**Kick-off memo: automatic bundle loader for our tube laser cutter**

We build tube laser cutters, and customers want to buy them with a loader. Today an operator feeds each tube by hand. We need an automatic loader that stores one crane-laid bundle, singles out tubes, measures them and hands them to the cutter unattended. We expect to build 40 a year, with a build cost of at most €60,000 each.

**Stock**
- Bundles up to 2,500 kg, laid in from above.
- Round and square tube, 20 to 150 mm across, up to 6.1 m long and 110 kg. Bundles cut down to 3 m also occur.
- One tube every 90 s, its length known to ±3 mm before hand-over.

**The cutter (fixed)**
- Its chuck line runs 345 mm in front of the loader's frame, parallel to it.
- Its own supports rise under the tube and take it with its underside 1,075 mm above the floor.
- Nothing of the loader may stay in that space between hand-overs.

**Site**
- Floor space 8.6 m along the tube by 3.8 m across, not counting the reach to the chuck line or open doors.
- Height at most 2.1 m, because the crane carries bundles over it.
- Mass at most 4.5 t.
- It travels by ordinary truck, so no section may be wider than 2.45 m as loaded. Our fitters bolt it together on site.
- 400 V three-phase at 16 A, and compressed air at 6 bar.
- Indoor workshop, 5 to 40 °C, with mill scale, oil and dust.

**Safety**
- Electrical equipment to EN 60204-1. The customer fences the cell, and the fence and the cutter must be able to stop the loader.
- After a stop, or a loss of power or air, a carried tube and a stored bundle must stay where they are.

Processes and suppliers are open.

# The design

**What the stock asks for**

The heaviest tube weighs 110/6.1 = 18 kg/m. A flat layer of ten such tubes weighs 10.8 kN, and the bundle 24.5 kN. The 20 to 150 mm range is the harder demand: whatever singles out a 150 mm tube must not pass several of 20 mm.

**From bundle to one tube**

The bundle lies in four slings between the base and four posts. A winder shortens them until tubes spill onto four cross arms. Chains carry the layer under a height gauge, set between 20 and 200 mm, so only one layer passes. Switches find the first tube. The chains place it past their ends, then back the rest away. Pins rise behind it and move it across four rollers to fixed stops. The rollers turn along the tube, so a pusher can drive it against an end plate and read its length. Lifters raise it, and five forks on a travelling beam take it to the cutter.

| Question | Chosen | Rejected, and why |
|---|---|---|
| Singling | gauge, chains, pins | Notched step feeder: a 150 mm notch holds seven 20 mm tubes |
| Pushing | carriage on a track beside the tube | Rod in line behind it: 6.1 m plus 3.1 m to follow a 3 m tube is 9.2 m; 8.6 m allowed |
| Transfer | beam on low stands, rails at 1.06 m | Portal picking over the 1,645 mm posts: + 280 beam + 374 lift cylinder = 2.3 m; 2.1 m allowed |
| Reaching the chuck line | forks that run out 600 mm | End rails 550 mm longer: 3.36 + 0.55 = 3.91 m; 3.8 m allowed |
| Fork motions | air cylinders, run to their stops or onto the tube | Servos: 15 more drives, against the cost aim |

Rigid forks, permanently 600 mm further out, would also reach. I accept five reach cylinders so that the parked noses lie level with the gripper housings, not at waist height over the rollers. The forks must run out before each layer advances, or their tails meet a doubled tube before the gauge does.

**Heights that let the forks pass**

- Raised, the forks' underside is at 1,018 mm. A 150 mm tube on the chains reaches 1,008 mm. That 10 mm sets the largest tube.
- Lowered, the jaw tips are at 956 mm and pass 6 mm under a tube on the raised lifters, at 962 mm.
- The lifters then sink and leave the tube on the fork bars. Raised again, the bars are at 1,075 mm, the hand-over height.

Both gaps are for straight tubes. EN 10219 allows 9 mm (square) to 12 mm (round) of bow in 6.1 m, which can use up either. Before release, the arms must sit lower and the fork lifts stroke further, or the buyer must agree a straightness limit.

Only the jaws stop in mid-stroke, against the tube; every other cylinder runs from stop to stop, whatever the tube's size.

**Forks and beam**

A stiff tube may rest on only two forks. A full-length one on the first and third puts 1,079 × 2,832/3,075 = 994 N on the third. While the forks rise, their air cylinders share the load: an overloaded one waits until its neighbours take their part. The hardest length is then 4.45 m (787 N), which just misses the second fork. Shared by the third and fourth, it puts 787 × 708/1,290 = 432 N on the third. With about 21 kg of fork, that lift needs 638 N. A 50 mm cylinder pulling on its 16 mm rod side gives 1,057 N; a 40 mm one would give 633 N, which leaves no reserve.

Run out, the tube lies 437 mm from the nearer guide block. The 12 × 45 mm bar sees at most 994 × 437/4,050 = 107 MPa from it. C45 carries that easily.

The beam is a 140 × 280 × 6 mm box over 7.0 m. A tube bends it 5 × 1,079 × 7,010³/(384 × 210,000 × 50.8 × 10⁶) = 0.45 mm. A 140 mm square tube of the same wall would give 2.4 mm.

Each beam end has its own servo, electronically geared to the other. A single 30 mm cross shaft would twist 0.07 rad at 66 N m, and one end would lag 2 mm.

**Force needed and force available**

| Axis | Needs | Has |
|---|---|---|
| Winder | 4 × 3.07 kN × 0.094 m = 1,150 N m, sling legs upright | 2,000 N m |
| Chains | 10.8 kN × 0.2 × 0.048 m = 104 N m | 200 N m |
| Pin shuttle | 1,079 N × 0.3 = 324 N | 1,900 N |
| Lifter | 699 N (3.95 m tube, on two) × 820/1,310 + 32 N = 470 N | 1,178 N |
| Pusher | 4 × 90 N/mm × 4 mm = 1,440 N, briefly | 1,100 N rated, 3,200 N peak |
| Beam | 920 kg with a tube × 2 m/s² = 1,840 N | 4,400 N |
| Jaw | 994 N × 0.3 = 298 N | 490 N |

The winder's reserve is for slings that flatten as they shorten. At 2,000 N m each pulls 5.3 kN, enough for a full bundle with the legs 55° from upright. The 100 × 100 × 6 mm post then sees 4.4 kN × 1,315 mm/66,700 mm³ = 87 MPa at its foot. The gearmotor sits between two pairs of drums, so each side of the 50 mm shaft carries 1,000 N m, or 41 MPa in the full section. The drum's pull bends it by another 41 MPa. Together that makes 82 MPa, about doubled at a key seat; C45 bears 300 MPa.

The pusher runs at 0.2 m/s with a tube: 110 × 0.2²/2 = 2.2 J. The end plate's four rubber bobbins take 2.9 J in their 4 mm of give, but only from a central push. A narrow, heavy tube meets the front two, which take 1.4 J, so the pusher must be slowed to 0.15 m/s (1.2 J) at the plate before release.

**Materials and processes at 40 a year**

No piece repays a die or mould, so the shapes are sawn, laser cut, folded, turned or milled.

| Pieces | Material | Process |
|---|---|---|
| Base, stands, posts, beam, gauge bar | S235 hollow section | sawn, welded, painted |
| Arm cheeks, flanges, brackets, jaw fingers | S235 plate | laser cut, mostly welded |
| Gripper backs, gauge rail brackets | S235 plate | laser cut, welded, then rail seats milled |
| Shafts, pinions, racks, fork bars, pins | C45 | sawn or turned, teeth or key seats cut |
| Jaw pinions | phosphor bronze | turned, teeth cut |
| Wear strips, chain guides, post liners | acetal | laser cut |
| Lifter heads; nose rollers | acetal | milled; turned |
| Lift slides, jaw decks | aluminium 6061-T6 | laser cut, drilled |
| End plate | 450 HB wear steel | laser cut |
| Cabinet; covers | DC01 sheet | laser cut, folded, powder coated |

Both rail seats on a gripper back are milled in one set-up after welding, so weld distortion doesn't reach the rails. The 2.5 m end rails are levelled on epoxy chocking instead of milled seats. Acetal grows in the heat, so nine screws 155 mm apart hold each chain guide flat.

**Bought parts, cables and hoses**

Motors, gearboxes, profile rails, long racks, cylinders, bearings, chains, slings and switchgear are bought. The cabinet hangs on the near stand. A 75 mm radius energy chain feeds the beam. Its 9 mm servo cables bend to 8.3 diameters, so they must be rated for that. A tray along the beam's back takes cables and hoses from above.

**Assembly and service**

1. Weld the base; fit winder, lifters, arms, chain drive, shuttle and pusher.
2. Bolt on the stands, square them, ream and dowel the flanges. Add posts, guides and cabinet.
3. Set the beam on its carriages. Slotted feet take up the span; dowels then fix it.
4. Fit gauge, forks and covers.

The winder shaft is in three lengths, so its gearmotor lifts out alone. The shuttle's connecting shafts lift out of two-piece couplings.

**Check against the brief**

- **2,500 kg bundle:** met: the winder needs 1,150 of its 2,000 N m, and the posts see 87 of S235's 235 MPa.
- **Tubes 20 to 150 mm, 6.1 m, 110 kg:** sizes met for straight tubes, open for bowed ones; the 110 kg depends on the lift blocks' rating, below. Jaws span 16 to 196 mm and the guides stand 6.38 m apart. A 20 mm tube keeps 5 mm of play at the stops until the jaws centre it.
- **3 m bundles:** met up to 1,250 kg, missed above that. They hang in two slings on one side of the gearmotor, where shaft and posts are sized for half a full bundle. The pusher follows down to 2.6 m. They rest on two arms, so the crane must lay them midway over the last two slings, which then share the load equally. Before release, every part that holds or winds those two slings, except the gearmotor, whose load stays the same, must be sized for twice the pull, to carry 2,500 kg there; these parts will weigh and cost more.
- **90 s:** to be tested.
- **±3 mm:** to be tested.
- **Hand-over:** met, at 1,075 mm and, with the beam set 1 mm beyond the drawn 344 mm, at 345 mm; it then has 11 mm left before its overtravel switch. The parked forks leave the cutter's space clear.
- **Floor and height:** met, 7.75 × 3.36 m of 8.6 × 3.8 m, and 1.88 m of 2.1 m.
- **Mass:** 4.05 t estimated, without the stronger sling parts, the lifters' locks and the fork clamps; to be weighed.
- **Truck width:** met. The base is 2.33 m wide over the pusher and the air unit, of 2.45 m; the 2.6 m stands lie lengthways.
- **Supply:** met. 7.5 kW at power factor 0.8 draws 13.5 A of 16 A. That counts all seven motors, which never run at once; this covers their losses. Cylinders are sized at 6 bar.
- **Temperature and dirt:** to be tested. Rail blocks are sealed.
- **Holding after a stop:** missed for a tube on the lifters or the forks, otherwise to be tested. The winder and beam have brakes, the fork lifts rod locks and the jaws check valves. The lifters have no lock, so a tube on them may sink to the rollers. The reach cylinders have none either; only friction keeps a fork from drifting. Before release, the lifters need spring-applied rod locks, and the fork rails spring-applied clamps; the room for both, and the clamps' weight on the fork lifts, have to be worked out. The model doesn't have these locks and clamps yet, and it still has the weaker sling parts, sized for half a full bundle on each side of the gearmotor.
- **EN 60204-1 and stop circuit:** to be tested. Doors lock with a key; the safety relay has two channels, which the stop button, the fence or the cutter opens.
- **€60,000:** not costed; the parts list must be priced before release. Air cylinders on the forks, sawn and laser-cut steel, and chocked rails serve it.

One more weak spot: each lift rail has a single long block, which takes about 224 N m from the worst tube at full reach. The run-out fork's own weight comes on top, and the supplier must confirm the block's rating for both together.

design.py (build123d, millimetres) builds the pieces and their assembly, and ends with product, the parts list, where each made piece names the folder of its shop programs. Part 1 of 5:

FILE: design.py
"""Automatic bundle loader for a tube laser cutter, for 6 m stock.

X runs along the tube, away from the cabinet; Y from the front feet to the storage posts; Z is up.
"""
import math
from collections import defaultdict
from contextlib import contextmanager
from functools import cache, wraps

from build123d import *


# ---------------------------------------------------------------- sizes

# Standards
MODULE = 2
TOOTH_PITCH = math.pi * MODULE
BACKLASH = 0.15
KEYS = {20: (6, 6, 3.5), 30: (8, 7, 4), 50: (14, 9, 5.5)}  # DIN 6885 by shaft: width, height, depth of the seat
BLOCK_H, BLOCK_SCREWS = 30, [(x, y) for x in (-18, 18) for y in (-16, 16)]  # size 20 block
LONG_BLOCK_SCREWS = [(x, y) for x in (-25, 25) for y in (-16, 16)]  # size 20 long block
PITCH = {4: 0.7, 5: 0.8, 6: 1, 8: 1.25, 10: 1.5, 12: 1.75, 16: 2, 24: 3}  # ISO 261 coarse
ACROSS_FLATS, NUT_H = {6: 10, 8: 13, 12: 18, 16: 24, 24: 36}, {6: 5.2, 8: 6.8, 12: 10.8, 16: 14.8, 24: 21.5}
WASHERS = {5: (5.3, 10, 1), 8: (8.4, 16, 1.6), 12: (13, 24, 2.5), 16: (17, 30, 3)}  # ISO 7089
CLINCH = {4: (5.4, 7.9), 5: (6.4, 8.7)}  # self-clinching nuts: hole, body
SLEEVE_D, SLEEVE_WALL = 18, 3.5  # keeps an M10 screw from crushing a hollow section

# Base
STATIONS = (1360, 2860, 4360, 5670)
ARM_X = tuple(x + 470 for x in STATIONS)
ROWS = (0, 1840)  # front and rear ladder
TUBE, RAIL_H = 160, 120
HALF = TUBE / 2
BASE_Z, BASE_TOP = 170, 630
LOW_TOP = BASE_Z + RAIL_H
LEG_H = BASE_TOP - RAIL_H - LOW_TOP
HEAVY_T, PAD_T, FLANGE_T, PLATE_T = 20, 15, 12, 10
STUB_H, FOOT_T, FOOT_D = 60, 25, 160
END_BOLTS = [(y, z) for y in (-112, 112) for z in (330, 600)]
END_DOWELS = [(-112, 465), (112, 465)]
DUCT_Y, DUCT_L = 240, 1500

# End stands
STAND_X = (-35, 7065)
MID_X = sum(STAND_X) / 2
STAND_Y, STAND_L, STAND_TOP = 975, 2600, 1045
STAND_SPAN = STAND_L - 2 * TUBE
COLUMN_Y = (STAND_Y - STAND_L / 2 + HALF, STAND_Y + STAND_L / 2 - HALF)
COLUMN_SCREWS = (450, 900)
GIRDER_H = 240
BED_TOP = STAND_TOP + PAD_T
BASE_X = STAND_X[0] + HALF + HEAVY_T + FLANGE_T
BUFFER_H, BUFFER_Z = 28, 70
LIMIT_Y, LIMIT_Z = STAND_L / 2 - HEAVY_T - BUFFER_H - 40, 1127  # the overtravel switches see the riser 40 before its buffer; the beam stops in 24
END_PLATE_AT = (98, 905)
END_PLATE_SCREWS = [(y, z) for y in (-90, 90) for z in (-50, 50)]
BOBBIN_H, END_PLATE_GIVE, END_PLATE_STOPS = 15, 4, [(y, z) for y in (-52, 52) for z in (-50, 50)]  # the plate stops 2 short of its sensor

# Storage posts and guides
POST_X = tuple(x + 265 for x in STATIONS)
POST, POST_Y, POST_TOP = 100, 2850, 1635
OUTRIGGER_Z = BASE_Z + RAIL_H / 2
OUTRIGGER_Y = ROWS[1] + HALF + 2 * HEAVY_T
OUTRIGGER_BOLTS = [(x, z) for x in (-85, 85) for z in (-26, 26)]
POST_Z = OUTRIGGER_Z + POST / 2
HEAD_Z, HEAD_L, OUTRIGGER_END = POST_TOP - 40, 170, POST_Y + 170
LINER_SCREWS = [(x, z) for x in (-22, 22) for z in (400, 830, 1095)]
GUIDE_X, SUPPORT_X, GUIDE = 520, 945, 50
GUIDE_TOP, GUIDE_BOTTOM, GUIDE_END, GUIDE_NOSE = 1040, 340, 2790, 130
GUIDE_LEGS = (100, 1740)
FAR_GUIDE_Y, FAR_GUIDE_SCREW = (1935, 2740), (1980, GUIDE_TOP - GUIDE / 2)
TAB_T = 8
GUIDE_Z = BASE_TOP + PAD_T + TAB_T
PAD_SCREWS = [(-50, 0), (50, 0)]
SUPPORT_LINE = [(75, 806), (345, 842), (1900, 842)]

# Sling winder
SLING_X = tuple(x + 120 for x in STATIONS)
PILLOW_H, PILLOW_BOLTS = 57.2, [(0, -79.5), (0, 79.5)]  # UCP210
PILLOW_X = sorted([*ARM_X, *(x - 10 for x in STATIONS)])
WINDER_Y, WINDER_Z, WINDER_D = 1640, LOW_TOP + HEAVY_T + PILLOW_H, 50
WINDER_ENDS = (PILLOW_X[0] - 40, 3585, 4060, PILLOW_X[-1] + 40)  # three lengths, so that the gear motor lifts out alone
WINDER_TURN = 850  # 1.39 m of strap, from a full pocket to a taut sling
WINDER_DRIVE_X, WINDER_BOX = 3720, 200
WINDER_BOLTS = [(y, z) for y in (-75, 75) for z in (-75, 75)]
WINDER_COUPLING_L, WINDER_KEY, WINDER_DRIVE_KEY = 220, 100, 180  # at rated torque no key bears more than 140 MPa
DRUM_D, DRUM_W, DRUM_FLANGE_T, DRUM_HUB_D, DRUM_HUB_L = 160, 61, 6, 80, 124  # the flanges keep the strap's layers stacked
DRUM_HUB_X, DRUM_KEY_X, DRUM_SCREW_X = -48, 20, 60  # from the middle of the drum
SLING_ANCHOR, SLING_SLIT = (0, 57), 12  # the strap passes a slit in the barrel, and its eye hangs on a bolt inside
NOSE_Y, NOSE_Z, NOSE_D = 1900, 815, 80

# Cross arms; x from the middle of the wear strip
ARM_TOP, STRIP_T = 850, 12
DECK_TOP = ARM_TOP - STRIP_T
ARM_Z = BASE_TOP + PAD_T + FLANGE_T
CHEEKS = (-130, 60)
ARM_BOLTS = [(-160, 0), (95, 0)]
RIBS, RIB_Z, CHAIN_WAY = (310, 900, 1750), 740, 26  # a notch in the ribs passes the chain's return run
STRIP_SCREWS = [(0, y) for y in (370, 870, 1370, 1870)]
CHAIN_X, CHAIN_PITCH, CHAIN_HALF, SPROCKET_TEETH = -85, 15.875, 7.3, 19  # ISO 606 10B-1
SPROCKET_R = CHAIN_PITCH / 2 / math.sin(math.pi / SPROCKET_TEETH)
CHAIN_GUIDE_SCREWS = [(CHAIN_X - 18, y) for y in range(480, 1721, 155)]  # beside the chain, and close enough to keep the warm strip flat
FEED_Y, FEED_Z, FEED_D = 380, 595, 30
FEED_ENDS, FEED_COUPLING_L = (ARM_X[0] - 180, 3525, 3790, ARM_X[-1] + 120), 72  # three lengths
FEED_DRIVE_X, FEED_BOX, FEED_KEY = 3590, 110, 90
FEED_SCREWS = [(y, z) for y in (-42, 42) for z in (-42, 42)]
SPROCKET_PIN = 22
IDLER_Y, IDLER_Z = (FEED_Y, 1830), 802.2
TRAY_Y, TRAY_Z, TRAY_LEGS = (730, 1540), 574, (780, 1360)
ROLLER_X, ROLLER_Y, ROLLER_Z, ROLLER_D, ROLLER_L = 20, -24, 795, 100, 330
STOP_SCREWS = [(20, -65), (62, -65)]
PIN_AT, PIN_Z, PIN_L = (-22, -40), 815, 130
SENSOR_AT, SENSOR_Z, SWITCH_L = (30, 350), ARM_TOP - 2, 38  # where the chains dip under the strip

# Separator and shuttle
SHUTTLE_Y, SHUTTLE_Z, SHUTTLE_D = 1130, 730, 20
SHUTTLE_RANGE = (-120, 260)  # from behind the chains' ends to 25 short of the stop pins
SHUTTLE_STUB, SHUTTLE_COUPLING_L = (-290, 225), 64  # each arm has its own stub; the shafts between them lift out
SHUTTLE_BOX, SHUTTLE_PIN, SHUTTLE_KEY = 80, 140, 63
SHUTTLE_SCREWS = [(-45, 0), (45, 0)]  # UCFL204
FEED_BEARING_SCREWS = [(-58.5, 0), (58.5, 0)]  # UCFL206
SLIDE_Z, SLIDE_T, SLIDE_RAILS, SLIDE_RAIL_L, SLIDE_BLOCK = 790, 8, (325, 1105), 520, 355
SLIDE_RACK_Y, SLIDE_RACK_SCREWS = 1420, [(x, -11) for x in (30, 220, 410)]
PEG_Y, PEG_D, SEPARATOR_Y, SEPARATOR_Z = 900, 20, 270, 819
TIP_D, TIP_L, TIP_TO_ROD = 22, 165, 50
TIP_GUIDE_Z, TIP_GUIDE_W, TIP_GUIDE_L, TIP_BUSH_D, TIP_BUSH_L = 772, 45, 60, 25, 25
COMPACT, COMPACT_STROKE, COMPACT_REACH = 52, 90, 106
COMPACT_SCREWS = [(-19, -20), (19, -20)]

# Lifters
LIFTER_X = tuple(x + 70 for x in STATIONS)
LIFTER_Y, LIFTER_STROKE = 15, 125
LIFTER_Z = BASE_TOP + FLANGE_T
LIFTER_SCREWS = [(-56, -45), (-56, 45)]
HEAD_SCREWS = [(-20, 250), (30, 250)]

# Pusher
TRACK_X, TRACK_L, TRACK_Y = 180, 4600, -HALF - PAD_T
TRACK_BED_Z, TRACK_RAIL_Z, TRACK_RACK_Z = 572, 603, 535
TRACK_HOLES, TRACK_RACK_HOLES = range(20, TRACK_L, 60), range(20, TRACK_L, 240)
PUSHER_X, PUSHER_RANGE = (295, 630), (-30, 3900)
PUSHER_BLOCKS = (340, 585)
PUSHER_DRIVE_X, PUSHER_ARM_X, PUSHER_EAR = 570, 385, 6
PUSHER_DRIVE_SCREWS = [(x, z) for x in (-35, 35) for z in (-35, 35)]
PUSHER_ARM_SCREWS = (580, 660)
PUSHER_COVER_SCREWS = (535, 620)
CRANK_Y = TRACK_Y - BLOCK_H - FLANGE_T - 30
CRANK_Z, CRANK_TOP, CRANK_KNEE, CRANK_END = 555, 985, 40, 60
PADDLE = [(-20, ARM_TOP, 4), (CRANK_END + 6, ARM_TOP, 4), (CRANK_END + 6, 1005, 4), (-20, 1005, 4)]  # it meets the top wall of every tube up to 150
TRACK_BUFFER = (TRACK_Y - BLOCK_H - FLANGE_T / 2, 35)
TRACK_STOPS = [x + run + way * (PUSHER_EAR + BUFFER_H) for x, run, way in zip(PUSHER_X, PUSHER_RANGE, (-1, 1))]
CHAIN_SHELF_X, HOSE_CHAIN_X, HOSE_CHAIN_OUT, HOSE_CHAIN_RISE, HOSE_CHAIN_ENDS = 165, 2190, 32, 192, (225, 2175)
DRAG_Y, DRAG_ENDS = TRACK_Y - BLOCK_H - FLANGE_T - HOSE_CHAIN_OUT, ((2425, OUTRIGGER_Z), (330, 476))  # x and seat of the drag chain's fixed and moving end
CHAIN_END_L, CHAIN_END_H = 50, 32

# Beam; on each stand x counts inward from its middle
BEAM_Y, BEAM_W, BEAM_Z, BEAM_H, BEAM_WALL = 780, 140, 1190, 280, 6
BEAM_BACK, BEAM_TOP = BEAM_Y + BEAM_W, BEAM_Z + BEAM_H
BEAM_START = 95
BEAM_X = STAND_X[0] + BEAM_START
END_RAIL_X, END_RAIL_L = 45, 2520
END_RAIL_HOLES, END_RACK_HOLES = range(20, END_RAIL_L, 80), range(60, END_RAIL_L, 200)
END_RACK_X, END_RACK_Z = -12, 1100
BEAM_DRIVE_X = END_RACK_X - 30
BEAM_DRIVE_SCREWS = [(x, y) for x in (-40, 40) for y in (-80, 80)]
CARRIAGE_Y, CARRIAGE_Z, CARRIAGE_T = 890, 1155, 20
RISER_L, RISER_H, END_BLOCKS = 310, 50, (-105, 105)
RISER_SCREWS = [(x, y + v) for v in END_BLOCKS for x in (-20, 20) for y in (-20, 20)]  # size 30 block
BEAM_FOOT_SCREWS = [(x, y) for x in (118, 182) for y in (-130, 130)]
BEAM_DOWELS = [(150, -130), (150, 130)]
BEAM_RANGE = tuple(STAND_Y - CARRIAGE_Y + way * ((STAND_L - RISER_L) / 2 - HEAVY_T - BUFFER_H) for way in (-1, 1))
HOOD_HALF, COVER_T = 150, 1.5
HOOD_LINE = [(-165, 1140), (-165, 1365), (-115, 1460), (BEAM_START, 1460)]
HOOD_SCREWS = [(BEAM_START - 6, z) for z in (1235, 1425)]
VALVE_X, VALVE_Z = (5135, 6450), 1390
BEAM_AIR_D, LIFT_SLEEVE_D, FORK_SLEEVE_D, JAW_SLEEVE_D = 12, 16, 15, 12  # supply hose 12 x 8; the sleeves hold 8 mm hoses for a lift, 6 mm for reach and jaws
LEAD_LANES = {"near": -21, "far": -11, "air": 0, "jack": 11, "bus": 21}  # side by side in the energy chain and its grips
HOSE_TRAY_L, HOSE_TRAY_W, HOSE_TRAY_Z = 2250, 48, (1205, 1270)  # three lengths along the beam's back
HOSE_TRAY_X, HOSE_DROPS = [MID_X + (k - 1.5) * HOSE_TRAY_L for k in range(3)], [(22, x) for x in range(75, HOSE_TRAY_L, 150)]

# Layer gauge
BAR, BAR_X, BAR_L, BAR_Y, BAR_Z, GAUGE_STROKE = 100, 780, 5940, 1050, 1500, 180
BRACKET_X, GAUGE_FACE = (825, 2095, 5310, 6675), BEAM_BACK + FLANGE_T
JACK_X, JACK_Y, JACK_TOP = 3640, 985, 1700
TALL_X, TALL_RISE = (JACK_X - 285, JACK_X + 285), 130
BRACKET_SCREWS = [(-35, 1310), (35, 1430)]
GAUGE_RAIL_Y, GAUGE_RAIL_Z, SHORT_RAIL_L = 1005, 1190, 360
SHORT_RAIL_HOLES, GAUGE_BLOCKS, SHIM_T = range(30, SHORT_RAIL_L, 60), (-90, 0), 1  # two blocks on each rail take the fingers' moment
HANGER_SCREWS = [(y, z + x) for z in GAUGE_BLOCKS for x, y in BLOCK_SCREWS]
BAR_SCREWS = (-30, 30)
YOKE_SCREWS = (-220, 220)
JACK_SCREWS = [(x, z) for x in (-80, 80) for z in (1330, 1440)]
JACK_DRIVE_SCREWS = [(x, y) for x in (-55, 55) for y in (-55, 55)]
NUT_Z, NUT_SCREWS = 1605, [(-24, 0), (24, 0)]
FINGER_X = (885, 2155, 3970, 5240)

# Grippers; x and y from the lift cylinder
GRIPPER_X, GRIPPER_Y = (1000, 2425, 4075, 5365, 6595), 716
HOUSING_W, HOUSING_TOP = 144, 1568
GRIPPER_SCREWS = [(0, 1230), (0, 1430)]
HOUSING_SCREWS = [(46, 1220)]
BACK_T, LIFT_FACE = 15, 40  # the back plate, and the floor of its rail seats
LIFT_RAILS, LIFT_RAIL_Z, LIFT_RAIL_L, LIFT_BLOCK_Z, LIFT_STROKE = (-34, 34), 1195, 300, 1443, 200
LIFT_BORE, LIFT_BARREL_D = 50, 52  # a stainless barrel between aluminium caps
LIFT_RAIL_HOLES = range(30, LIFT_RAIL_L, 120)
LIFT_SCREWS = [(u + y, LIFT_BLOCK_Z + x) for u in LIFT_RAILS for x, y in LONG_BLOCK_SCREWS]
SHELF_Z, SLIDE_TOP = 1510, 1480

# Forks, stowed under and behind the beam. Raised they clear a layer of 150 tube by 10; lowered, their fingers pass 6 under any tube on the lifters.
FORK_STROKE, FORK_L, FORK_Y, FORK_Z = 600, 800, -30, 1030  # run out, they hold the tube up to 350 in front of the stands
FORK_W, FORK_H, FORK_END_T = 12, 45, 6
FORK_MID = FORK_Z + FORK_H / 2
LEG_X, LEG_TOP, LEG_SCREWS = 20, 1390, [(0, z) for z in (1210, 1290, 1370)]
FORK_X = LEG_X + PLATE_T + BLOCK_H
FORK_RAIL_HOLES, FORK_BLOCKS = range(40, FORK_L, 120), (42, 158)
FORK_BLOCK_SCREWS = [(FORK_Y + s + x, FORK_MID + y) for s in FORK_BLOCKS for x, y in BLOCK_SCREWS]
REACH_X, REACH_HOME = -4, (FORK_L - FORK_STROKE) / 2
REACH_SCREWS, REACH_CAP_SCREWS = [(REACH_HOME + s, 31) for s in (-32, 32)], [(0, -11), (0, 11)]
FORK_END_SCREWS = [(x, FORK_MID + z) for x in (REACH_X, FORK_X + FORK_W / 2) for _, z in REACH_CAP_SCREWS]

# Jaws; x and y from their pinion
JAW_HALF = 205
JAW_AT = (120, FORK_Y + JAW_HALF)
JAW_DECK_Z, JAW_DECK_SCREWS = FORK_Z - FLANGE_T, [(FORK_X + FORK_W / 2 - JAW_AT[0], y) for y in (-90, 0, 90)]
JAW_Z, JAW_TIP, JAW_BLOCK_Y = FORK_Z + BLOCK_H, 1156, -161
JAW_RAIL_Y, JAW_RAIL_L, JAW_RAIL_HOLES = -202, 170, (25, 145)
JAW_RACK_AT, JAW_RACK_SCREWS = (26, -200), [(15, -10.5), (60, -10.5)]
JAW_CYLINDER_X, JAW_CYLINDER_H = 90, 40
JAW_CYLINDER_Z, JAW_CYLINDER_SCREWS = FORK_Z + JAW_CYLINDER_H / 2, [(x, y) for x in (-34, 34) for y in (-20, -60)]
AXLE_WASHER_T, AXLE_L = 4, 20

# Beam panels
PANEL_Z = (1195, 1425)
PANELS = list(zip([BEAM_X + 10] + [x + HOUSING_W / 2 + 2 for x in GRIPPER_X], [x - HOUSING_W / 2 - 2 for x in GRIPPER_X]))

# Cabinet
CABINET_X, CABINET_Z, SHEET_T = (-500, STAND_X[0] - HALF), (215, 1050), 2
CABINET_Y = (STAND_Y - STAND_L / 2 + SHEET_T, STAND_Y + STAND_L / 2 - SHEET_T)
DOOR_Y, DOOR_Z, DOOR_GAP = (-230, 775, 1780), (250, 1020), 4
PIVOT_X, PIVOT_Y, PIVOT_L, LUG_L = CABINET_X[0] + 14, (DOOR_Y[0] + 16, DOOR_Y[2] - 16), 40, 80
PANEL_SCREWS = [(y, z) for y in (1830, 2225) for z in (236, 1033)]
LATCH_AT = (825, 665)
MULLION_X, MULLION_T = 22.5, 5  # behind the doors' face
LATCH_GRIP = MULLION_X + MULLION_T
TROUGH_X, TROUGH_Y, TROUGH_END = (-229, -119), 905, 2253
WELL_X, WELL_Z = (TROUGH_X[0] - SHEET_T / 2, -142), 971  # the trough is sunk into the roof, to give the beam's energy chain its radius
BEAM_CHAIN_X, BEAM_CHAIN_W, BEAM_CHAIN_ENDS, BEAM_CHAIN_BOW = sum(WELL_X) / 2, 76, (1025, 945), 1641  # y of the fixed end, the moving end and the bow
BEAM_CHAIN_Z, BEAM_CHAIN_SCREWS = (WELL_Z + SHEET_T + CHAIN_END_H / 2, CARRIAGE_Z - CHAIN_END_H / 2), [(12, -14), (12, 14)]
CONSOLE_Y, CONSOLE_W = 1525, 430
CONSOLE_SLOPE, CONSOLE_FACE = 36, 280
CONSOLE_RISE = (CONSOLE_FACE * math.cos(math.radians(CONSOLE_SLOPE)), 42 + CONSOLE_FACE * math.sin(math.radians(CONSOLE_SLOPE)))
CONSOLE_LINE = [(0, 0), (0, 42), CONSOLE_RISE, (262, CONSOLE_RISE[1]), (262, 0)]
CONSOLE_SCREWS = [(x, y) for x in (60, 200) for y in (-190, 190)]
SCREEN_AT, SCREEN_SCREWS = (-35, 140), [(x, y) for x in (-152, 152) for y in (-107, 107)]
BUTTONS = [(170, y) for y in (45, 100, 155, 225)]
TOWER_AT, TOWER_SCREWS, POLE_H, LAMP_H = (-450, -275), [(-25, 0), (25, 0)], 156, 64
VENTS, VENT_SCREWS = [(-330, 360), (-330, 900)], [(x, y) for x in (-72, 72) for y in (-72, 72)]
EARTH_AT, SILL_EARTH_Y, BEARER_Z, BEARER_EARTH_Z, LUG_EARTH = (1100, 470), 160, 390, 410, 20
ISOLATOR_AT, ISOLATOR_SCREWS = (-330, 630), [(x, y) for x in (-42, 42) for y in (-42, 42)]
CARRIAGE_GRIP, GRIP_SCREWS = (-128, -90), [(-36, 0), (36, 0)]
GEAR_X = CABINET_X[1] - SHEET_T - 20 - 3  # face of the mounting plate
GEAR_PLATES = ((-150, 705), (855, 1690))  # their bearers
GEAR_SCREWS = [(y, z) for plate in GEAR_PLATES for y in plate for z in (470, 935)]
SERVO_DRIVE_Y, INVERTER_Y, DRIVE_Z = (370, 455, 540, 625), (-70, 45, 160), 620
DRIVE_SCREWS = [(0, -98), (0, 98)]
RESISTOR_AT, RESISTOR_SCREWS = (60, 885), [(-158, 0), (158, 0)]
DIN_Y, DIN_Z, DIN_L, DIN_SCREWS = 1320, (600, 860), 680, [(-325, 0), (325, 0)]
ENTRY_AT, ENTRY_SCREWS = (DUCT_Y, 312), [(-90, 0), (90, 0)]
MAINS_AT, LINK_AT = (-315, 2050), (-315, 1950)

# Materials and finishes
STEEL, SHEET, C45, STAINLESS = "mild steel S235", "steel DC01", "steel C45", "stainless steel 304"
ALUMINIUM, ACETAL, RUBBER = "aluminium 6061-T6", "acetal (POM)", "rubber NBR"
DARK, PALE, WHITE, YELLOW, BLACK = "#4b4d5e paint", "#cfcfcf paint", "#ebebeb paint", "#e8d44d paint", "#202022 paint"

# ---------------------------------------------------------------- features

WAYS = {"+X": (1, 0, 0), "-X": (-1, 0, 0), "+Y": (0, 1, 0), "-Y": (0, -1, 0), "+Z": (0, 0, 1), "-Z": (0, 0, -1)}
LEVEL = {"+X": "+Y", "-X": "-Y", "+Y": "-X", "-Y": "+X", "+Z": "+X", "-Z": "+X"}
ON_FACE, UNDER_FACE = (Align.CENTER, Align.CENTER, Align.MIN), (Align.CENTER, Align.CENTER, Align.MAX)
CUT = Mode.SUBTRACT
PIECES = {}  # name: its function, which carries its .entry in the parts list and its .features for the shop
drawing = []


def at(x=0, y=0, z=0, up="+Z", along=None):
    """A place whose Z points along `up`; on an upright face its Y points upward."""
    return Location(Plane((x, y, z), x_dir=WAYS[along or LEVEL[up]], z_dir=WAYS[up]))


def piece(entry, name=None):
    """Enters a function in the parts list."""
    def enter(build):
        @cache
        @wraps(build)
        def make():
            drawing.append(make.features)
            part = build()
            drawing.pop()
            return part

        folder = build.__name__.removeprefix("make_")
        make.title = name or folder.replace("_", " ").capitalize()
        make.entry = entry if "bought" in entry else {"folder": folder, **entry}
        make.features = {"holes": [], "threads": []}
        PIECES[make.title] = make
        return make
    return enter


def made(material=STEEL, finish=DARK):
    return piece({"material": material, "finish": finish})


def bought(what, grams, finish="steel", material="steel"):
    return piece({"bought": what, "grams": grams, "finish": finish, "material": material})


def shifted(points, x=0, y=0):
    return [(a + x, b + y) for a, b in points]


def swapped(points):
    return [(b, a) for a, b in points]


def rect(x0, x1, y0, y1, r=0):
    return [(x0, y0, r), (x1, y0, r), (x1, y1, r), (x0, y1, r)]


def centred(w, h, r=0, x=0, y=0):
    return rect(x - w / 2, x + w / 2, y - h / 2, y + h / 2, r)


def octagon(w, corner):
    a, b = w / 2, w / 2 - corner
    return [(a, -b), (a, b), (b, a), (-b, a), (-a, b), (-a, -b), (-b, -a), (b, -a)]


def hexagon(flats):
    return [(flats / math.sqrt(3) * math.cos(k * math.pi / 3), flats / math.sqrt(3) * math.sin(k * math.pi / 3)) for k in range(6)]


def slab(corners, t, face=Location(), mode=Mode.ADD):
    """Extrudes an outline of corners (x, y) or (x, y, radius) from a face."""
    with BuildSketch() as outline:
        Polygon(*[c[:2] for c in corners], align=None)
        for radius in {c[2] for c in corners if len(c) > 2 and c[2]}:
            spots = [c[:2] for c in corners if c[2:] == (radius,)]
            fillet([v for v in outline.vertices() if any(math.dist((v.X, v.Y), s) < 1e-4 for s in spots)], radius)
    extrude(face * outline.sketch, t, dir=Plane(face).z_dir, mode=mode)


def boss(d, h, face=Location(), points=((0, 0),), mode=Mode.ADD):
    with Locations(*[face * Pos(*p) for p in points]):
        Cylinder(d / 2, h, align=ON_FACE, mode=mode)


def pierce(d, points=((0, 0),), face=Location(), reach=30):
    """Round holes that are cut with the outline."""
    boss(d, 2 * reach, face * Pos(Z=-reach), points, CUT)


def slot(a, b, w, reach=30):
    with BuildSketch() as outline:
        SlotCenterPoint(((a[0] + b[0]) / 2, (a[1] + b[1]) / 2), b, w)
    extrude(outline.sketch, reach, both=True, mode=CUT)


def thread(d, face, length, male=False, pitch=None):
    """Lists a thread that runs from a face inward."""
    ends = [[round(v, 3) for v in (face * Pos(Z=z)).position] for z in (0, -length)]
    drawing[-1]["threads"].append({"male": male, "d": d, "pitch": pitch or PITCH[d], "from": ends[0], "to": ends[1]})


def drilled(d, depth, face, points=((0, 0),), **how):
    """Holes from the drill jig, through or blind; how: countersink, ream, tap, pitch and blind."""
    places = [face * Pos(*p) for p in points]
    with Locations(*places):
        Cylinder(d / 2, depth, align=UNDER_FACE, mode=CUT)
        if sink := how.get("countersink"):
            Cone(d / 2, sink / 2, (sink - d) / 2, align=UNDER_FACE, mode=CUT)
    drawing[-1]["holes"] += [{"place": p, "d": d, "depth": depth, **how} for p in places]


def countersunk(size, depth, face, points):
    drilled(round(1.1 * size, 1), depth, face, points, countersink=round(2.24 * size, 2))  # ISO 10642


def reamed(d, depth, face, points=((0, 0),)):
    """H7 holes with a lead-in."""
    drilled(d, depth, face, points, ream=True, countersink=d + 1)


def tapped(d, depth, face, points=((0, 0),), blind=False, pitch=None):
    """Tapped holes; a blind one is drilled three pitches deeper than its thread."""
    pitch = pitch or PITCH[d]
    drilled(d, depth, face, points, tap=d, pitch=pitch, blind=blind)
    if blind:
        core, floor = round(d - pitch + 0.01, 1), face * Pos(Z=-depth - 3 * pitch)
        boss(core, 3 * pitch, floor, points, CUT)
        with Locations(*[floor * Pos(*p) for p in points]):
            Cone(0, core / 2, 0.3 * core, align=UNDER_FACE, mode=CUT)
    for p in points:
        thread(d, face * Pos(*p), depth, pitch=pitch)


def stud(d, length, face=Location(), pitch=None):
    boss(d, length, face * Pos(Z=-length))
    thread(d, face, length, True, pitch)


def box_tube(w, h, wall, length, bevels=(0, 0)):
    """A length of hollow section along Z; a bevel leans that end about X."""
    with BuildSketch(Plane.XY.offset(-h)) as section:
        RectangleRounded(w, h, 2 * wall)
        RectangleRounded(w - 2 * wall, h - 2 * wall, wall, mode=CUT)
    extrude(section.sketch, length + 2 * h)
    for z, bevel, side in zip((0, length), bevels, (UNDER_FACE, ON_FACE)):
        with Locations(Pos(Z=z) * Rot(X=bevel)):
            Box(2 * w, 4 * h, 2 * h, align=side, mode=CUT)
    drawing[-1]["saw"] = ({"type": "box", "w": w, "h": h, "wall": wall, "r": 2 * wall}, length, bevels)


def flat_bar(w, h, length):
    Box(w, h, length, align=ON_FACE)
    drawing[-1]["saw"] = ({"type": "rect", "w": w, "h": h}, length, (0, 0))


def round_bar(d, length, wall=None):
    boss(d, length)
    if wall:
        boss(d - 2 * wall, length, mode=CUT)
    drawing[-1]["saw"] = ({"type": "tube", "d": d, "wall": wall} if wall else {"type": "round", "d": d}, length, (0, 0))


def beside(line, gap, radius=0):
    """The corners of a line that runs `gap` to the left of another, whose bends have this radius."""
    ways = [(Vector(b) - Vector(a)).normalized() for a, b in zip(line, line[1:])]
    corners = []
    for point, a, b in zip(line, ways[:1] + ways, ways + ways[-1:]):
        spot, turn = Vector(point) + Vector(-a.Y - b.Y, a.X + b.X) * gap / (1 + a.dot(b)), a.cross(b).Z
        corners.append((spot.X, spot.Y, radius - math.copysign(1, turn) * gap if radius and abs(turn) > 1e-9 else 0))
    return corners


def folded(line, t, r, z0, z1):
    """Sheet bent to a middle line with inside radius r, from z0 to z1."""
    slab(beside(line, -t / 2, r + t / 2) + beside(line, t / 2, r + t / 2)[::-1], z1 - z0, at(z=z0))
    drawing[-1]["fold"] = (line, t, r)


def spun(profile, face=Location(), mode=Mode.ADD):
    """Revolves corners (radius, z) about a face's Z."""
    with BuildSketch(Plane.XZ) as half:
        Polygon(*profile, align=None)
    revolve(face * half.sketch, Axis(face.position, Plane(face).z_dir), mode=mode)


def pin_body(d, z0, z1, edge=0.5):
    """A round pin with a lead-in at each end."""
    spun([(0, z0), (d / 2 - edge, z0), (d / 2, z0 + edge), (d / 2, z1 - edge), (d / 2 - edge, z1), (0, z1)])


def shaft_bore(d, z0, z1, edge=0.8):
    """A through bore with a lead-in at each end."""
    spun([(0, z0), (d / 2 + edge, z0), (d / 2, z0 + edge), (d / 2, z1 - edge), (d / 2 + edge, z1), (0, z1)], mode=CUT)


def turned(steps, bore=0, edge=0.5):
    """Steps (diameter, length) that get smaller along Z, with chamfered edges and a through bore."""
    profile, z = [(steps[0][0] / 2 - edge, 0), (steps[0][0] / 2, edge)], 0
    for d, length in steps:
        profile += [(d / 2, z)] * bool(z) + [(d / 2, z + length - edge), (d / 2 - edge, z + length)]
        z += length
    r = bore / 2
    spun(profile + ([(r + edge, z), (r, z - edge), (r, edge), (r + edge, 0)] if bore else [(0, z), (0, 0)]))
    drawing[-1]["turn"] = (profile, bore, edge)


def gear_teeth(teeth, width):
    """Cuts 20 degree involute teeth, one of them centred on X."""
    pitch_r, angle = MODULE * teeth / 2, math.radians(20)
    base_r, root_r, out_r = pitch_r * math.cos(angle), pitch_r - 1.25 * MODULE, pitch_r + 1.1 * MODULE

    def flank(r, side):
        a = math.acos(min(base_r / r, 1))
        half = (TOOTH_PITCH / 2 + BACKLASH) / 2 / pitch_r + math.tan(a) - a - math.tan(angle) + angle
        return r * math.cos(half), side * r * math.sin(half)

    start = max(base_r, root_r)
    with BuildSketch() as gap:
        with BuildLine():
            for side in (-1, 1):
                ThreePointArc(flank(start, side), flank((start + pitch_r) / 2, side), flank(pitch_r, side))
                ThreePointArc(flank(pitch_r, side), flank((pitch_r + out_r) / 2, side), flank(out_r, side))
            Polyline(flank(start, -1), flank(root_r, -1), flank(root_r, 1), flank(start, 1))
            Polyline(flank(out_r, -1), (out_r + 1, 0), flank(out_r, 1))
        make_face()
    extrude([Rot(Z=(k + 0.5) * 360 / teeth) * gap.face() for k in range(teeth)], width, dir=(0, 0, 1), mode=CUT)
    drawing[-1]["gear"] = (teeth, width)


def keyway(w, reach, length):
    slab(rect(0, reach, -w / 2, w / 2), length, mode=CUT)
    drawing[-1]["keyway"] = (w, reach, length)


def hub_keyway(d, length):
    w, h, seat = KEYS[d]
    keyway(w, d / 2 + h - seat + 0.3, length)


def key_body(d, z, length, mode=Mode.ADD):
    """A round-ended key, as it lies on the X side of a shaft along Z."""
    w, h, seat = KEYS[d]
    with BuildSketch(Plane.YZ.offset(d / 2 - seat)) as outline:
        with Locations((0, z)):
            SlotOverall(length, w, rotation=90)
    extrude(outline.sketch, h, mode=mode)


def key_seat(d, z, length):
    key_body(d, z, length, CUT)
    drawing[-1].setdefault("key seats", []).append((d, z, length))


def rack(length, size):
    """A square rack along X, its pitch line on the axis and its teeth toward Y."""
    lean, half = math.tan(math.radians(20)), TOOTH_PITCH / 4
    top, root, count = half + MODULE * lean, half - 1.25 * MODULE * lean, int(length / TOOTH_PITCH)
    gap = [(-top, MODULE), (-root, -1.25 * MODULE), (root, -1.25 * MODULE), (top, MODULE)]
    teeth = [corner for k in range(count) for corner in shifted(gap, (k + 0.5) * TOOTH_PITCH)]
    slab([(0, MODULE - size), (length, MODULE - size), (length, MODULE), *teeth[::-1], (0, MODULE)], size)
    drawing[-1]["rack"] = (length, size, count)


def cross_hole(d, through, places):
    """Holes for spring pins across Z, along X."""
    drilled(d, through, at(through / 2, up="+X"), [(0, z) for z in places])


def rail_holes(length):
    return range(20, length, 120)  # every second hole of the rail


def line_shaft(d, start, end, pins=(), keys=()):
    """A length of bright bar, with those of the pins' holes (place, size) and key seats (place, length) that fall on it."""
    round_bar(d, end - start)
    for x, size in pins:
        if start < x < end:
            cross_hole(size, d, [x - start])
    for x, length in keys:
        if start < x < end:
            key_seat(d, x - start, length)


def coupling_halves(middle, length):
    return [middle - length / 4, middle + length / 4]


# ---------------------------------------------------------------- base

@made()
def make_long_rail():
    with BuildPart() as p:
        box_tube(TUBE, RAIL_H, 5, MID_X - BASE_X)  # two lengths, butt welded
    return p.part


@made()
def make_base_leg():
    with BuildPart() as p:
        box_tube(TUBE, TUBE, 5, LEG_H)
    return p.part


@made()
def make_base_upright():
    with BuildPart() as p:
        box_tube(80, TUBE, 5, LEG_H)
    return p.part


@made()
def make_cross_member():
    with BuildPart() as p:
        box_tube(RAIL_H, RAIL_H, 5, ROWS[1] - TUBE)
    return p.part


@made()
def make_winder_bracket():
    with BuildPart() as p:
        box_tube(RAIL_H, RAIL_H, 5, 240)
    return p.part


@made()
def make_base_flange():
    with BuildPart() as p:
        slab(rect(-140, 140, BASE_Z - 10, BASE_TOP + 10, 8), FLANGE_T)
        pierce(17.5, END_BOLTS)
        reamed(12, FLANGE_T, at(up="-Z", along="-X"), END_DOWELS)
    return p.part


@made()
def make_foot_stub():
    with BuildPart() as p:
        box_tube(TUBE, TUBE, 5, STUB_H)
    return p.part


@made()
def make_foot_plate():
    with BuildPart() as p:
        slab(centred(TUBE, TUBE, 10), FOOT_T)
        tapped(24, FOOT_T, at(z=FOOT_T))
    return p.part


@bought("levelling foot M24 x 120, pad 160", 3200, BLACK)
def make_levelling_foot():
    with BuildPart() as p:
        spun([(0, 0), (FOOT_D / 2, 0), (FOOT_D / 2, 16), (FOOT_D / 2 - 8, 23), (26, 30), (0, 30)])
        slab(hexagon(30), 14, at(z=30))
        stud(24, 101, at(z=145))
    return p.part


@made()
def make_eye_pad():
    with BuildPart() as p:
        round_bar(70, 40)
        tapped(24, 40, at(z=40))
    return p.part


@bought("lifting eye bolt DIN 580 M24", 870, "zinc steel")
def make_lifting_eye():
    with BuildPart() as p:
        spun([(0, 0), (25, 0), (25, 8), (17, 18), (0, 18)])
        with Locations(at(z=46, up="-Y")):
            Torus(35, 10)
        stud(24, 36)
    return p.part


@made()
def make_small_pad():
    with BuildPart() as p:
        slab(centred(150, 50, 5), PAD_T)
        tapped(10, PAD_T, at(z=PAD_T), PAD_SCREWS)
    return p.part


@made(SHEET)
def make_cable_duct():
    with BuildPart() as p:
        folded([(-75, 50), (-75, 1), (75, 1), (75, 50)], SHEET_T, 2, 0, DUCT_L)
    return p.part


@made(SHEET)
def make_chain_shelf():
    with BuildPart() as p:
        folded([(-125, 25), (-125, -1.5), (-1.5, -1.5), (-1.5, 40)], 3, 3, 0, 2300)
        pierce(6.6, face=at(-HOSE_CHAIN_OUT, 0, HOSE_CHAIN_X + HOSE_CHAIN_ENDS[0] - CHAIN_SHELF_X, "+Y"), reach=5)
        pierce(6.6, face=at(DRAG_Y + HALF, 0, DRAG_ENDS[0][0] - CHAIN_SHELF_X, "+Y"), reach=5)
    return p.part


@made(STAINLESS, "stainless steel")
def make_pocket_liner():
    with BuildPart() as p:
        slab(rect(-45, 45, LOW_TOP, BASE_TOP - 20, 5), 3)
    return p.part


# ---------------------------------------------------------------- end stands

@made()
def make_stand_column():
    with BuildPart() as p:
        box_tube(TUBE, TUBE, 8, STAND_TOP - BASE_Z)
        tapped(8, 8, at(-HALF, 0, -BASE_Z, "-X"), [(0, z) for z in COLUMN_SCREWS])
    return p.part


@made()
def make_stand_girder():
    with BuildPart() as p:
        box_tube(TUBE, GIRDER_H, 6, STAND_SPAN)
        tapped(6, 6, at(HALF, GIRDER_H / 2 - STAND_TOP, -COLUMN_Y[0] - HALF, "+X"), swapped([FAR_GUIDE_SCREW]))
    return p.part


@made()
def make_stand_tie():
    with BuildPart() as p:
        box_tube(TUBE, TUBE, 5, STAND_SPAN)
    return p.part


@made()
def make_stand_sill():
    with BuildPart() as p:
        box_tube(TUBE, RAIL_H, 5, STAND_SPAN)
        tapped(5, 5, at(0, RAIL_H / 2, SILL_EARTH_Y - COLUMN_Y[0] - HALF, "+Y"))  # for the frame's earth
    return p.part


@made()
def make_stand_strut():
    with BuildPart() as p:
        box_tube(TUBE, TUBE, 5, STAND_TOP - GIRDER_H - TUBE - LOW_TOP)
    return p.part


@made(SHEET)
def make_stand_panel():
    with BuildPart() as p:
        slab(rect(-STAND_SPAN / 2 - 25, STAND_SPAN / 2 + 25, LOW_TOP - 25, 670, 5), SHEET_T)
    return p.part


@made()
def make_stand_flange():
    with BuildPart() as p:
        slab(rect(-145, 145, BASE_Z + 20, 700, 8), HEAVY_T)
        tapped(16, HEAVY_T, at(z=HEAVY_T), END_BOLTS)
        reamed(12, HEAVY_T, at(z=HEAVY_T), END_DOWELS)
    return p.part


@made()
def make_rail_bed():
    with BuildPart() as p:
        slab(centred(TUBE - 6, STAND_L, 5), PAD_T)  # too long to mill after welding, so the rail is levelled on a film of epoxy chocking
        tapped(8, PAD_T, at(END_RAIL_X, -END_RAIL_L / 2, PAD_T), [(0, y) for y in END_RAIL_HOLES])
    return p.part


@made()
def make_rack_seat():
    height = END_RACK_Z - BED_TOP
    with BuildPart() as p:
        flat_bar(20, height, END_RAIL_L)
        tapped(6, 13, at(y=height / 2, up="+Y"), [(0, z) for z in END_RACK_HOLES], blind=True)
    return p.part


@made()
def make_buffer_post():
    with BuildPart() as p:
        slab([(-30, 0), (30, 0), (30, 95, 6), (-30, 95, 6)], HEAVY_T)
        tapped(8, HEAVY_T, at(0, BUFFER_Z, HEAVY_T))
    return p.part


@made()
def make_switch_bracket():
    with BuildPart() as p:
        slab(rect(-20, 20, STAND_TOP - 60, LIMIT_Z + 20, 6), TAB_T)
        tapped(18, TAB_T, at(0, LIMIT_Z, TAB_T), pitch=1)
    return p.part


@bought("rubber buffer 40 x 28, stud M8", 60, "#e4e2d2 rubber", "rubber")
def make_buffer():
    with BuildPart() as p:
        spun([(0, 0), (20, 0), (20, BUFFER_H - 4), (16, BUFFER_H), (0, BUFFER_H)])
        stud(8, 10)
    return p.part


@made()
def make_end_plate_pad():
    with BuildPart() as p:
        slab(centred(240, 160, 6), FLANGE_T)
        slab(rect(-20, 20, -90, 25, 3), FLANGE_T, mode=CUT)  # room for the switch
        tapped(6, FLANGE_T, at(z=FLANGE_T), END_PLATE_SCREWS)
        tapped(4, FLANGE_T, at(z=FLANGE_T), [(-28, 0), (28, 0)])
    return p.part


@bought("rubber bobbin mount 20 x 15, 40 Shore A, 90 N/mm, M6 stud and socket", 15, "black rubber", "rubber")
def make_bobbin():
    with BuildPart() as p:
        boss(20, BOBBIN_H)
        stud(6, 10)
        tapped(6, 8, at(z=BOBBIN_H))
    return p.part


@made()
def make_plate_stop():
    with BuildPart() as p:
        round_bar(25, BOBBIN_H - END_PLATE_GIVE)
    return p.part


@made("wear steel 450 HB")
def make_end_plate():
    with BuildPart() as p:
        slab(centred(230, 150, 6), PLATE_T)
        countersunk(6, PLATE_T, at(z=PLATE_T), END_PLATE_SCREWS)
    return p.part


@bought("flat inductive distance sensor, 24 V, 1 to 8 mm, with taught switching point", 40, "black plastic", "plastic")
def make_flat_switch():
    with BuildPart() as p:
        slab(centred(68, 20, 4), 4)
        slab(centred(30, 36, 3), 19, at(z=-10))
        pierce(4.5, [(-28, 0), (28, 0)])
    return p.part


@bought("short inductive switch M18 x 1, 24 V PNP, range 12", 45, "nickel")
def make_round_switch():
    with BuildPart() as p:
        stud(18, SWITCH_L - 4, pitch=1)
        boss(12, 4, at(z=-SWITCH_L))
    return p.part


@bought("thin lock nut M18 x 1", 8, "nickel")
def make_switch_nut():
    with BuildPart() as p:
        slab(hexagon(24), 4)
        tapped(18, 4, at(z=4), pitch=1)
    return p.part


# ---------------------------------------------------------------- storage posts and guides

@made()
def make_outrigger_pad():
    with BuildPart() as p:
        slab(centred(230, 100, 5), HEAVY_T)
        tapped(16, HEAVY_T, at(z=HEAVY_T), OUTRIGGER_BOLTS)
    return p.part


@made()
def make_outrigger_flange():
    with BuildPart() as p:
        slab(centred(230, 120, 8), HEAVY_T)
        pierce(17.5, OUTRIGGER_BOLTS)
    return p.part


@made()
def make_outrigger():
    with BuildPart() as p:
        box_tube(POST, POST, 6, OUTRIGGER_END - OUTRIGGER_Y)
    return p.part


@made()
def make_post():
    with BuildPart() as p:
        box_tube(POST, POST, 6, POST_TOP - POST_Z)
        tapped(6, 6, at(0, -POST / 2, -POST_Z, "-Y"), LINER_SCREWS)
    return p.part


@made()
def make_post_stub():
    with BuildPart() as p:
        box_tube(POST, POST, 6, POST_Z - POST - BASE_Z + STUB_H)
    return p.part


@made()
def make_post_cap():
    with BuildPart() as p:
        slab(centred(POST + 8, POST + 8, 8), PLATE_T)
    return p.part


@made()
def make_post_head():
    with BuildPart() as p:
        box_tube(60, 60, 5, HEAD_L)
    return p.part


@made()
def make_head_cap():
    with BuildPart() as p:
        slab(centred(70, 70, 8), 5)
    return p.part


@made()
def make_post_gusset():
    with BuildPart() as p:
        slab([(0, 0), (115, 0), (115, 260, 8), (0, 260)], PLATE_T)
    return p.part


@made(ACETAL, "#dcdcdc plastic")
def make_post_liner():
    with BuildPart() as p:
        slab(rect(-40, 40, 360, 1125, 4), PLATE_T)
        countersunk(6, PLATE_T, at(z=PLATE_T), LINER_SCREWS)
    return p.part


@made()
def make_guide_tab():
    with BuildPart() as p:
        slab(rect(-70, 70, -25, 90, 6), TAB_T)
        pierce(11, PAD_SCREWS)
    return p.part


@made()
def make_guide_front_leg():
    with BuildPart() as p:
        box_tube(GUIDE, GUIDE, 3, GUIDE_TOP - GUIDE / 2 - GUIDE_NOSE - GUIDE_Z, (0, -22.5))
    return p.part


@made()
def make_guide_nose():
    with BuildPart() as p:
        box_tube(GUIDE, GUIDE, 3, GUIDE_NOSE * math.sqrt(2), (22.5, -22.5))
    return p.part


@made()
def make_guide_top():
    with BuildPart() as p:
        box_tube(GUIDE, GUIDE, 3, GUIDE_END - GUIDE / 2 - GUIDE_LEGS[0] - GUIDE_NOSE, (22.5, -45))
    return p.part


@made()
def make_far_guide_top():
    with BuildPart() as p:
        box_tube(GUIDE, GUIDE, 3, FAR_GUIDE_Y[1] - GUIDE / 2 - FAR_GUIDE_Y[0], (0, -45))
        for d, way, side in ((16, -1, "-X"), (6.6, 1, "+X")):  # the screw's head passes the first wall
            drilled(d, 3, at(way * GUIDE / 2, 0, FAR_GUIDE_SCREW[0] - FAR_GUIDE_Y[0], side))
    return p.part


@made()
def make_far_guide_post():
    with BuildPart() as p:
        box_tube(GUIDE, GUIDE, 3, GUIDE_TOP - GUIDE - GUIDE_BOTTOM)
        for d, way, side in ((16, -1, "-X"), (9, 1, "+X")):
            drilled(d, 3, at(way * GUIDE / 2, 0, -GUIDE_BOTTOM, side), [(0, z) for z in COLUMN_SCREWS])
    return p.part


@made()
def make_guide_upright():
    with BuildPart() as p:
        box_tube(GUIDE, GUIDE, 3, GUIDE_TOP - GUIDE / 2 - GUIDE_BOTTOM, (45, 0))
    return p.part


@made()
def make_guide_rear_leg():
    with BuildPart() as p:
        box_tube(GUIDE, GUIDE, 3, GUIDE_TOP - GUIDE - GUIDE_Z)
    return p.part


@made()
def make_guide_rib():
    with BuildPart() as p:
        box_tube(GUIDE, GUIDE, 3, 270)
    return p.part


@made()
def make_guide_tie():
    with BuildPart() as p:
        box_tube(40, 40, 3, SUPPORT_X - TAB_T / 2 - GUIDE_X - GUIDE / 2)
    return p.part


@made()
def make_guide_sheet():
    top, end = GUIDE_TOP - 12, GUIDE_END - 12
    with BuildPart() as p:
        slab([(100, 800), (1700, 800, 20), (1700, 690), (1935, 690, 20), (1935, GUIDE_BOTTOM), (end, GUIDE_BOTTOM), (end, top), (240, top), (100, top - 140)], 4)
    return p.part


@made()
def make_far_guide_sheet():
    start, end = FAR_GUIDE_Y[0], FAR_GUIDE_Y[1] - 12
    with BuildPart() as p:
        slab(rect(start, end, 720, GUIDE_TOP - 12), 4)
        slab(rect(COLUMN_Y[1] - 60, end, GUIDE_BOTTOM, 720), 4)
        pierce(16, [FAR_GUIDE_SCREW] + [(COLUMN_Y[1], z) for z in COLUMN_SCREWS])
    return p.part


@made()
def make_support_leg():
    with BuildPart() as p:
        box_tube(GUIDE, GUIDE, 3, 148)
    return p.part

@made()
def make_support_web():
    front, rear = GUIDE_LEGS[0] + GUIDE / 2, GUIDE_LEGS[1] - GUIDE / 2
    nose, knee, tail = beside(SUPPORT_LINE, -2, 6)
    rise = (knee[1] - nose[1]) / (knee[0] - nose[0])
    with BuildPart() as p:
        slab([(front, 690), (rear, 690), (rear, 805), (tail[0], 805), tail, knee, (front, nose[1] + rise * (front - nose[0]))], TAB_T)
    return p.part


@made(STAINLESS, "#f0f0f0 stainless steel")
def make_support_strip():
    with BuildPart() as p:
        folded(SUPPORT_LINE, 4, 4, -GUIDE / 2, GUIDE / 2)
    return p.part


# ---------------------------------------------------------------- sling winder

WINDER_MOTOR = "gear motor 400 V 2.2 kW with helical-bevel gearbox 240:1, keyed hollow shaft 50, spring brake and rotary limit switch"
PILLOW_BLOCK = "pillow block bearing UCP210 with concentric clamp collar"


def induction_motor(d, length, face):
    """A ribbed motor with fan cowl and terminal box, on a gearbox's face."""
    ribs = [((d / 2 - 7 * (k % 4 > 1)) * math.cos(k * math.pi / 32), (d / 2 - 7 * (k % 4 > 1)) * math.sin(k * math.pi / 32)) for k in range(64)]
    boss(d + 6, 12, face)
    slab(ribs, 0.7 * length, face)
    spun([(0, 0.7 * length), (d / 2 + 2, 0.7 * length), (d / 2 + 2, length - 14), (d / 2 - 12, length), (0, length)], face)
    slab(rect(-40, 40, 0, d / 2 + 40, 6), 80, face * Pos(Z=30))


def hollow_shaft(bore, d, length):
    """A gearbox's keyed output; its shoulders lie between the gearbox's bearings."""
    boss(d - 0.2, length)
    boss(d + 9.8, length - 20.2, at(z=10.1))
    shaft_bore(bore, 0, length)
    hub_keyway(bore, length)


def output_seat(d, length):
    boss(d, length, mode=CUT)
    boss(d + 10, length - 20, at(z=10), mode=CUT)


@made()
def make_pillow_pad():
    with BuildPart() as p:
        slab(centred(70, 220, 5), HEAVY_T)
        tapped(16, HEAVY_T, at(z=HEAVY_T), PILLOW_BOLTS)
    return p.part


@bought(PILLOW_BLOCK, 2100, DARK, "cast iron")
def make_pillow_block():
    with BuildPart() as p:
        slab(centred(60, 206, 14), 21)
        boss(112, 40, at(-20, 0, PILLOW_H, "+X"))
        boss(8, 12, at(z=PILLOW_H + 52))
        pierce(63, face=at(0, 0, PILLOW_H, "+X"), reach=31)
        pierce(20, PILLOW_BOLTS)
    return p.part


@bought(PILLOW_BLOCK, 500)
def make_pillow_inner_ring():
    with BuildPart() as p:
        spun([(0, -20), (31.45, -20), (31.45, 21), (35, 21), (35, 33), (0, 33)])
        shaft_bore(WINDER_D, -20, 33)
    return p.part


WINDER_KEYS = sorted([*((x + DRUM_KEY_X, WINDER_KEY) for x in SLING_X), (WINDER_DRIVE_X + WINDER_BOX / 2, WINDER_DRIVE_KEY),
                      *((half, WINDER_KEY) for x in WINDER_ENDS[1:3] for half in coupling_halves(x, WINDER_COUPLING_L))])


@made(C45, "steel")
def make_near_winder_shaft():
    with BuildPart() as p:
        line_shaft(WINDER_D, *WINDER_ENDS[:2], keys=WINDER_KEYS)
    return p.part


@made(C45, "steel")
def make_winder_stub():
    with BuildPart() as p:
        line_shaft(WINDER_D, *WINDER_ENDS[1:3], keys=WINDER_KEYS)
    return p.part


@made(C45, "steel")
def make_far_winder_shaft():
    with BuildPart() as p:
        line_shaft(WINDER_D, *WINDER_ENDS[2:], keys=WINDER_KEYS)
    return p.part


@bought("rigid clamp coupling, steel, bore 50 with keyway, 95 x 220, with its screws", 8300, "blackened steel")
def make_winder_coupling():
    with BuildPart() as p:  # a slit sleeve, with the counterbores of the four screws that draw it shut
        pin_body(95, 0, WINDER_COUPLING_L, 1)
        shaft_bore(WINDER_D, 0, WINDER_COUPLING_L)
        slab(rect(-50, 0, -1, 1), WINDER_COUPLING_L, mode=CUT)
        boss(19, 40, at(-36, 10, 0, "+Y"), [(0, (k + 0.5) * WINDER_COUPLING_L / 4) for k in range(4)], CUT)
        hub_keyway(WINDER_D, WINDER_COUPLING_L)
    return p.part


@made()
def make_drum_hub():
    with BuildPart() as p:
        turned([(DRUM_HUB_D, DRUM_HUB_L)], WINDER_D + 0.05, 1)
        hub_keyway(WINDER_D, DRUM_HUB_L)
        tapped(8, 12, at(DRUM_HUB_D / 2, 0, DRUM_SCREW_X - DRUM_HUB_X, "+X"))
    return p.part


@made()
def make_drum_flange():
    with BuildPart() as p:
        boss(DRUM_D + 50, DRUM_FLANGE_T)
        pierce(DRUM_HUB_D + 0.3)
        pierce(13, [SLING_ANCHOR])
    return p.part


@made()
def make_drum_barrel():
    with BuildPart() as p:
        round_bar(DRUM_D, DRUM_W, 8)
        slab(rect(-SLING_SLIT / 2, SLING_SLIT / 2, 0, DRUM_D), DRUM_W, mode=CUT)  # its edges are dressed round
    return p.part


@bought("polyester webbing sling 60 x 3, 5.3 m, two sewn eyes, 2 t", 700, "#55565c fabric", "fabric")
def make_sling():
    with BuildPart() as p:  # the inner eye and the dead turns on the drum; the free length is among the cables
        boss(DRUM_D + 18, 60)
        boss(DRUM_D, 60, mode=CUT)
        slab(rect(-3, 3, SLING_ANCHOR[1], DRUM_D / 2 + 3), 60)
        boss(18, 60, points=[SLING_ANCHOR])
        boss(12, 60, points=[SLING_ANCHOR], mode=CUT)
    return p.part


@made()
def make_winder_mount():
    reach = ROWS[1] - HALF - WINDER_Y
    with BuildPart() as p:
        slab([(-110, -110, 15), (reach, -175), (reach, 250), (-110, 110, 15)], PAD_T)
        slot((0, 260), (0, 0), 60)
        pierce(13.5, WINDER_BOLTS)
    return p.part


@bought(WINDER_MOTOR, 88000, BLACK, "cast iron")
def make_winder_gearmotor():
    with BuildPart() as p:
        slab([(-200, -140, 15), (105, -140, 50), (105, 120, 50), (-200, 120, 15)], WINDER_BOX)
        induction_motor(180, 400, at(-200, -20, WINDER_BOX / 2, "-X", "+Z"))
        output_seat(70, WINDER_BOX)
        tapped(12, 20, at(up="-Z"), WINDER_BOLTS)
    return p.part


@bought(WINDER_MOTOR, 4500)
def make_winder_output():
    with BuildPart() as p:
        hollow_shaft(WINDER_D, 70, WINDER_BOX)
    return p.part


@made()
def make_nose_lug():
    with BuildPart() as p:
        slab([(1780, BASE_TOP), (1905, BASE_TOP), (NOSE_Y + 28, NOSE_Z + 28, 20), (NOSE_Y - 35, NOSE_Z + 28, 20)], PLATE_T)
        reamed(20, PLATE_T, at(NOSE_Y, NOSE_Z, PLATE_T))
    return p.part


@made(ACETAL, "black plastic")
def make_nose_roller():
    with BuildPart() as p:
        turned([(NOSE_D, 79)], 20.5, 1)
    return p.part


@bought("shoulder screw ISO 7379 20 x 100, M16", 350, "blackened steel")
def make_nose_axle():
    with BuildPart() as p:
        shoulder_screw(20, 100, 16, 22)
    return p.part


# ---------------------------------------------------------------- cross arms and feed

FEED_MOTOR = "gear motor 400 V 1.1 kW with worm gearbox 40:1, keyed hollow shaft 30, with encoder"
FEED_BEARING = "flange bearing UCFL206 with concentric clamp collar"
IDLER = "idler sprocket 10B-1, 19 teeth, with ball bearing, bore 16"
ROLLER = "heavy conveyor roller 100 x 330 with ball bearings, axle 20"
CHEEK_OUTLINE = [(20, ARM_Z), (150, ARM_Z), (315, 510, 20), (445, 510, 20), (445, 690, 45), (1775, 690, 15), (1775, ARM_Z), (1910, ARM_Z),
                 (1910, DECK_TOP, 10), (RIBS[0] - 2, DECK_TOP, 5), (RIBS[0] - 2, 738, 5), (20, ARM_Z + 20)]


def cheek():
    slab(CHEEK_OUTLINE, PLATE_T)
    pierce(FEED_D + 10, [(FEED_Y, FEED_Z)])
    pierce(13, shifted(swapped(FEED_BEARING_SCREWS), FEED_Y, FEED_Z))
    pierce(SHUTTLE_D + 10, [(SHUTTLE_Y, SHUTTLE_Z)])
    tapped(10, PLATE_T, at(SHUTTLE_Y, SHUTTLE_Z, PLATE_T), SHUTTLE_SCREWS)


@made()
def make_chain_cheek():
    with BuildPart() as p:
        cheek()
        pierce(16.5, [(IDLER_Y[0], IDLER_Z)])
        slot((IDLER_Y[1] - 12, IDLER_Z), (IDLER_Y[1] + 12, IDLER_Z), 16.5)
    return p.part


@made()
def make_slide_cheek():
    with BuildPart() as p:
        cheek()
        tapped(5, PLATE_T, at(z=PLATE_T), [(y + s, SLIDE_Z) for y in SLIDE_RAILS for s in rail_holes(SLIDE_RAIL_L)])
    return p.part


@made()
def make_arm_pad():
    with BuildPart() as p:
        slab(rect(-190, 125, -62, 62, 5), PAD_T)
        tapped(12, PAD_T, at(z=PAD_T), ARM_BOLTS)
    return p.part


@made()
def make_arm_foot():
    with BuildPart() as p:
        slab(rect(-185, 120, -HALF, HALF, 8), FLANGE_T)
        for x, y in ARM_BOLTS:
            slot((x, y - 5), (x, y + 5), 13)
        tapped(10, FLANGE_T, at(z=FLANGE_T), STOP_SCREWS)
    return p.part


@made()
def make_arm_rib():
    with BuildPart() as p:
        slab(rect(CHEEKS[0] + PLATE_T, CHEEKS[1], RIB_Z, DECK_TOP - PLATE_T), PLATE_T)
        slab(centred(CHAIN_WAY, 2 * CHAIN_WAY, 5, CHAIN_X, RIB_Z), PLATE_T, mode=CUT)
        slot((ROLLER_X, DECK_TOP), (ROLLER_X, ROLLER_Z), 20.3)  # the roller drops in
        tapped(8, PLATE_T, at(CHAIN_X - 18, IDLER_Z, PLATE_T))  # for the chain's jack screw
    return p.part
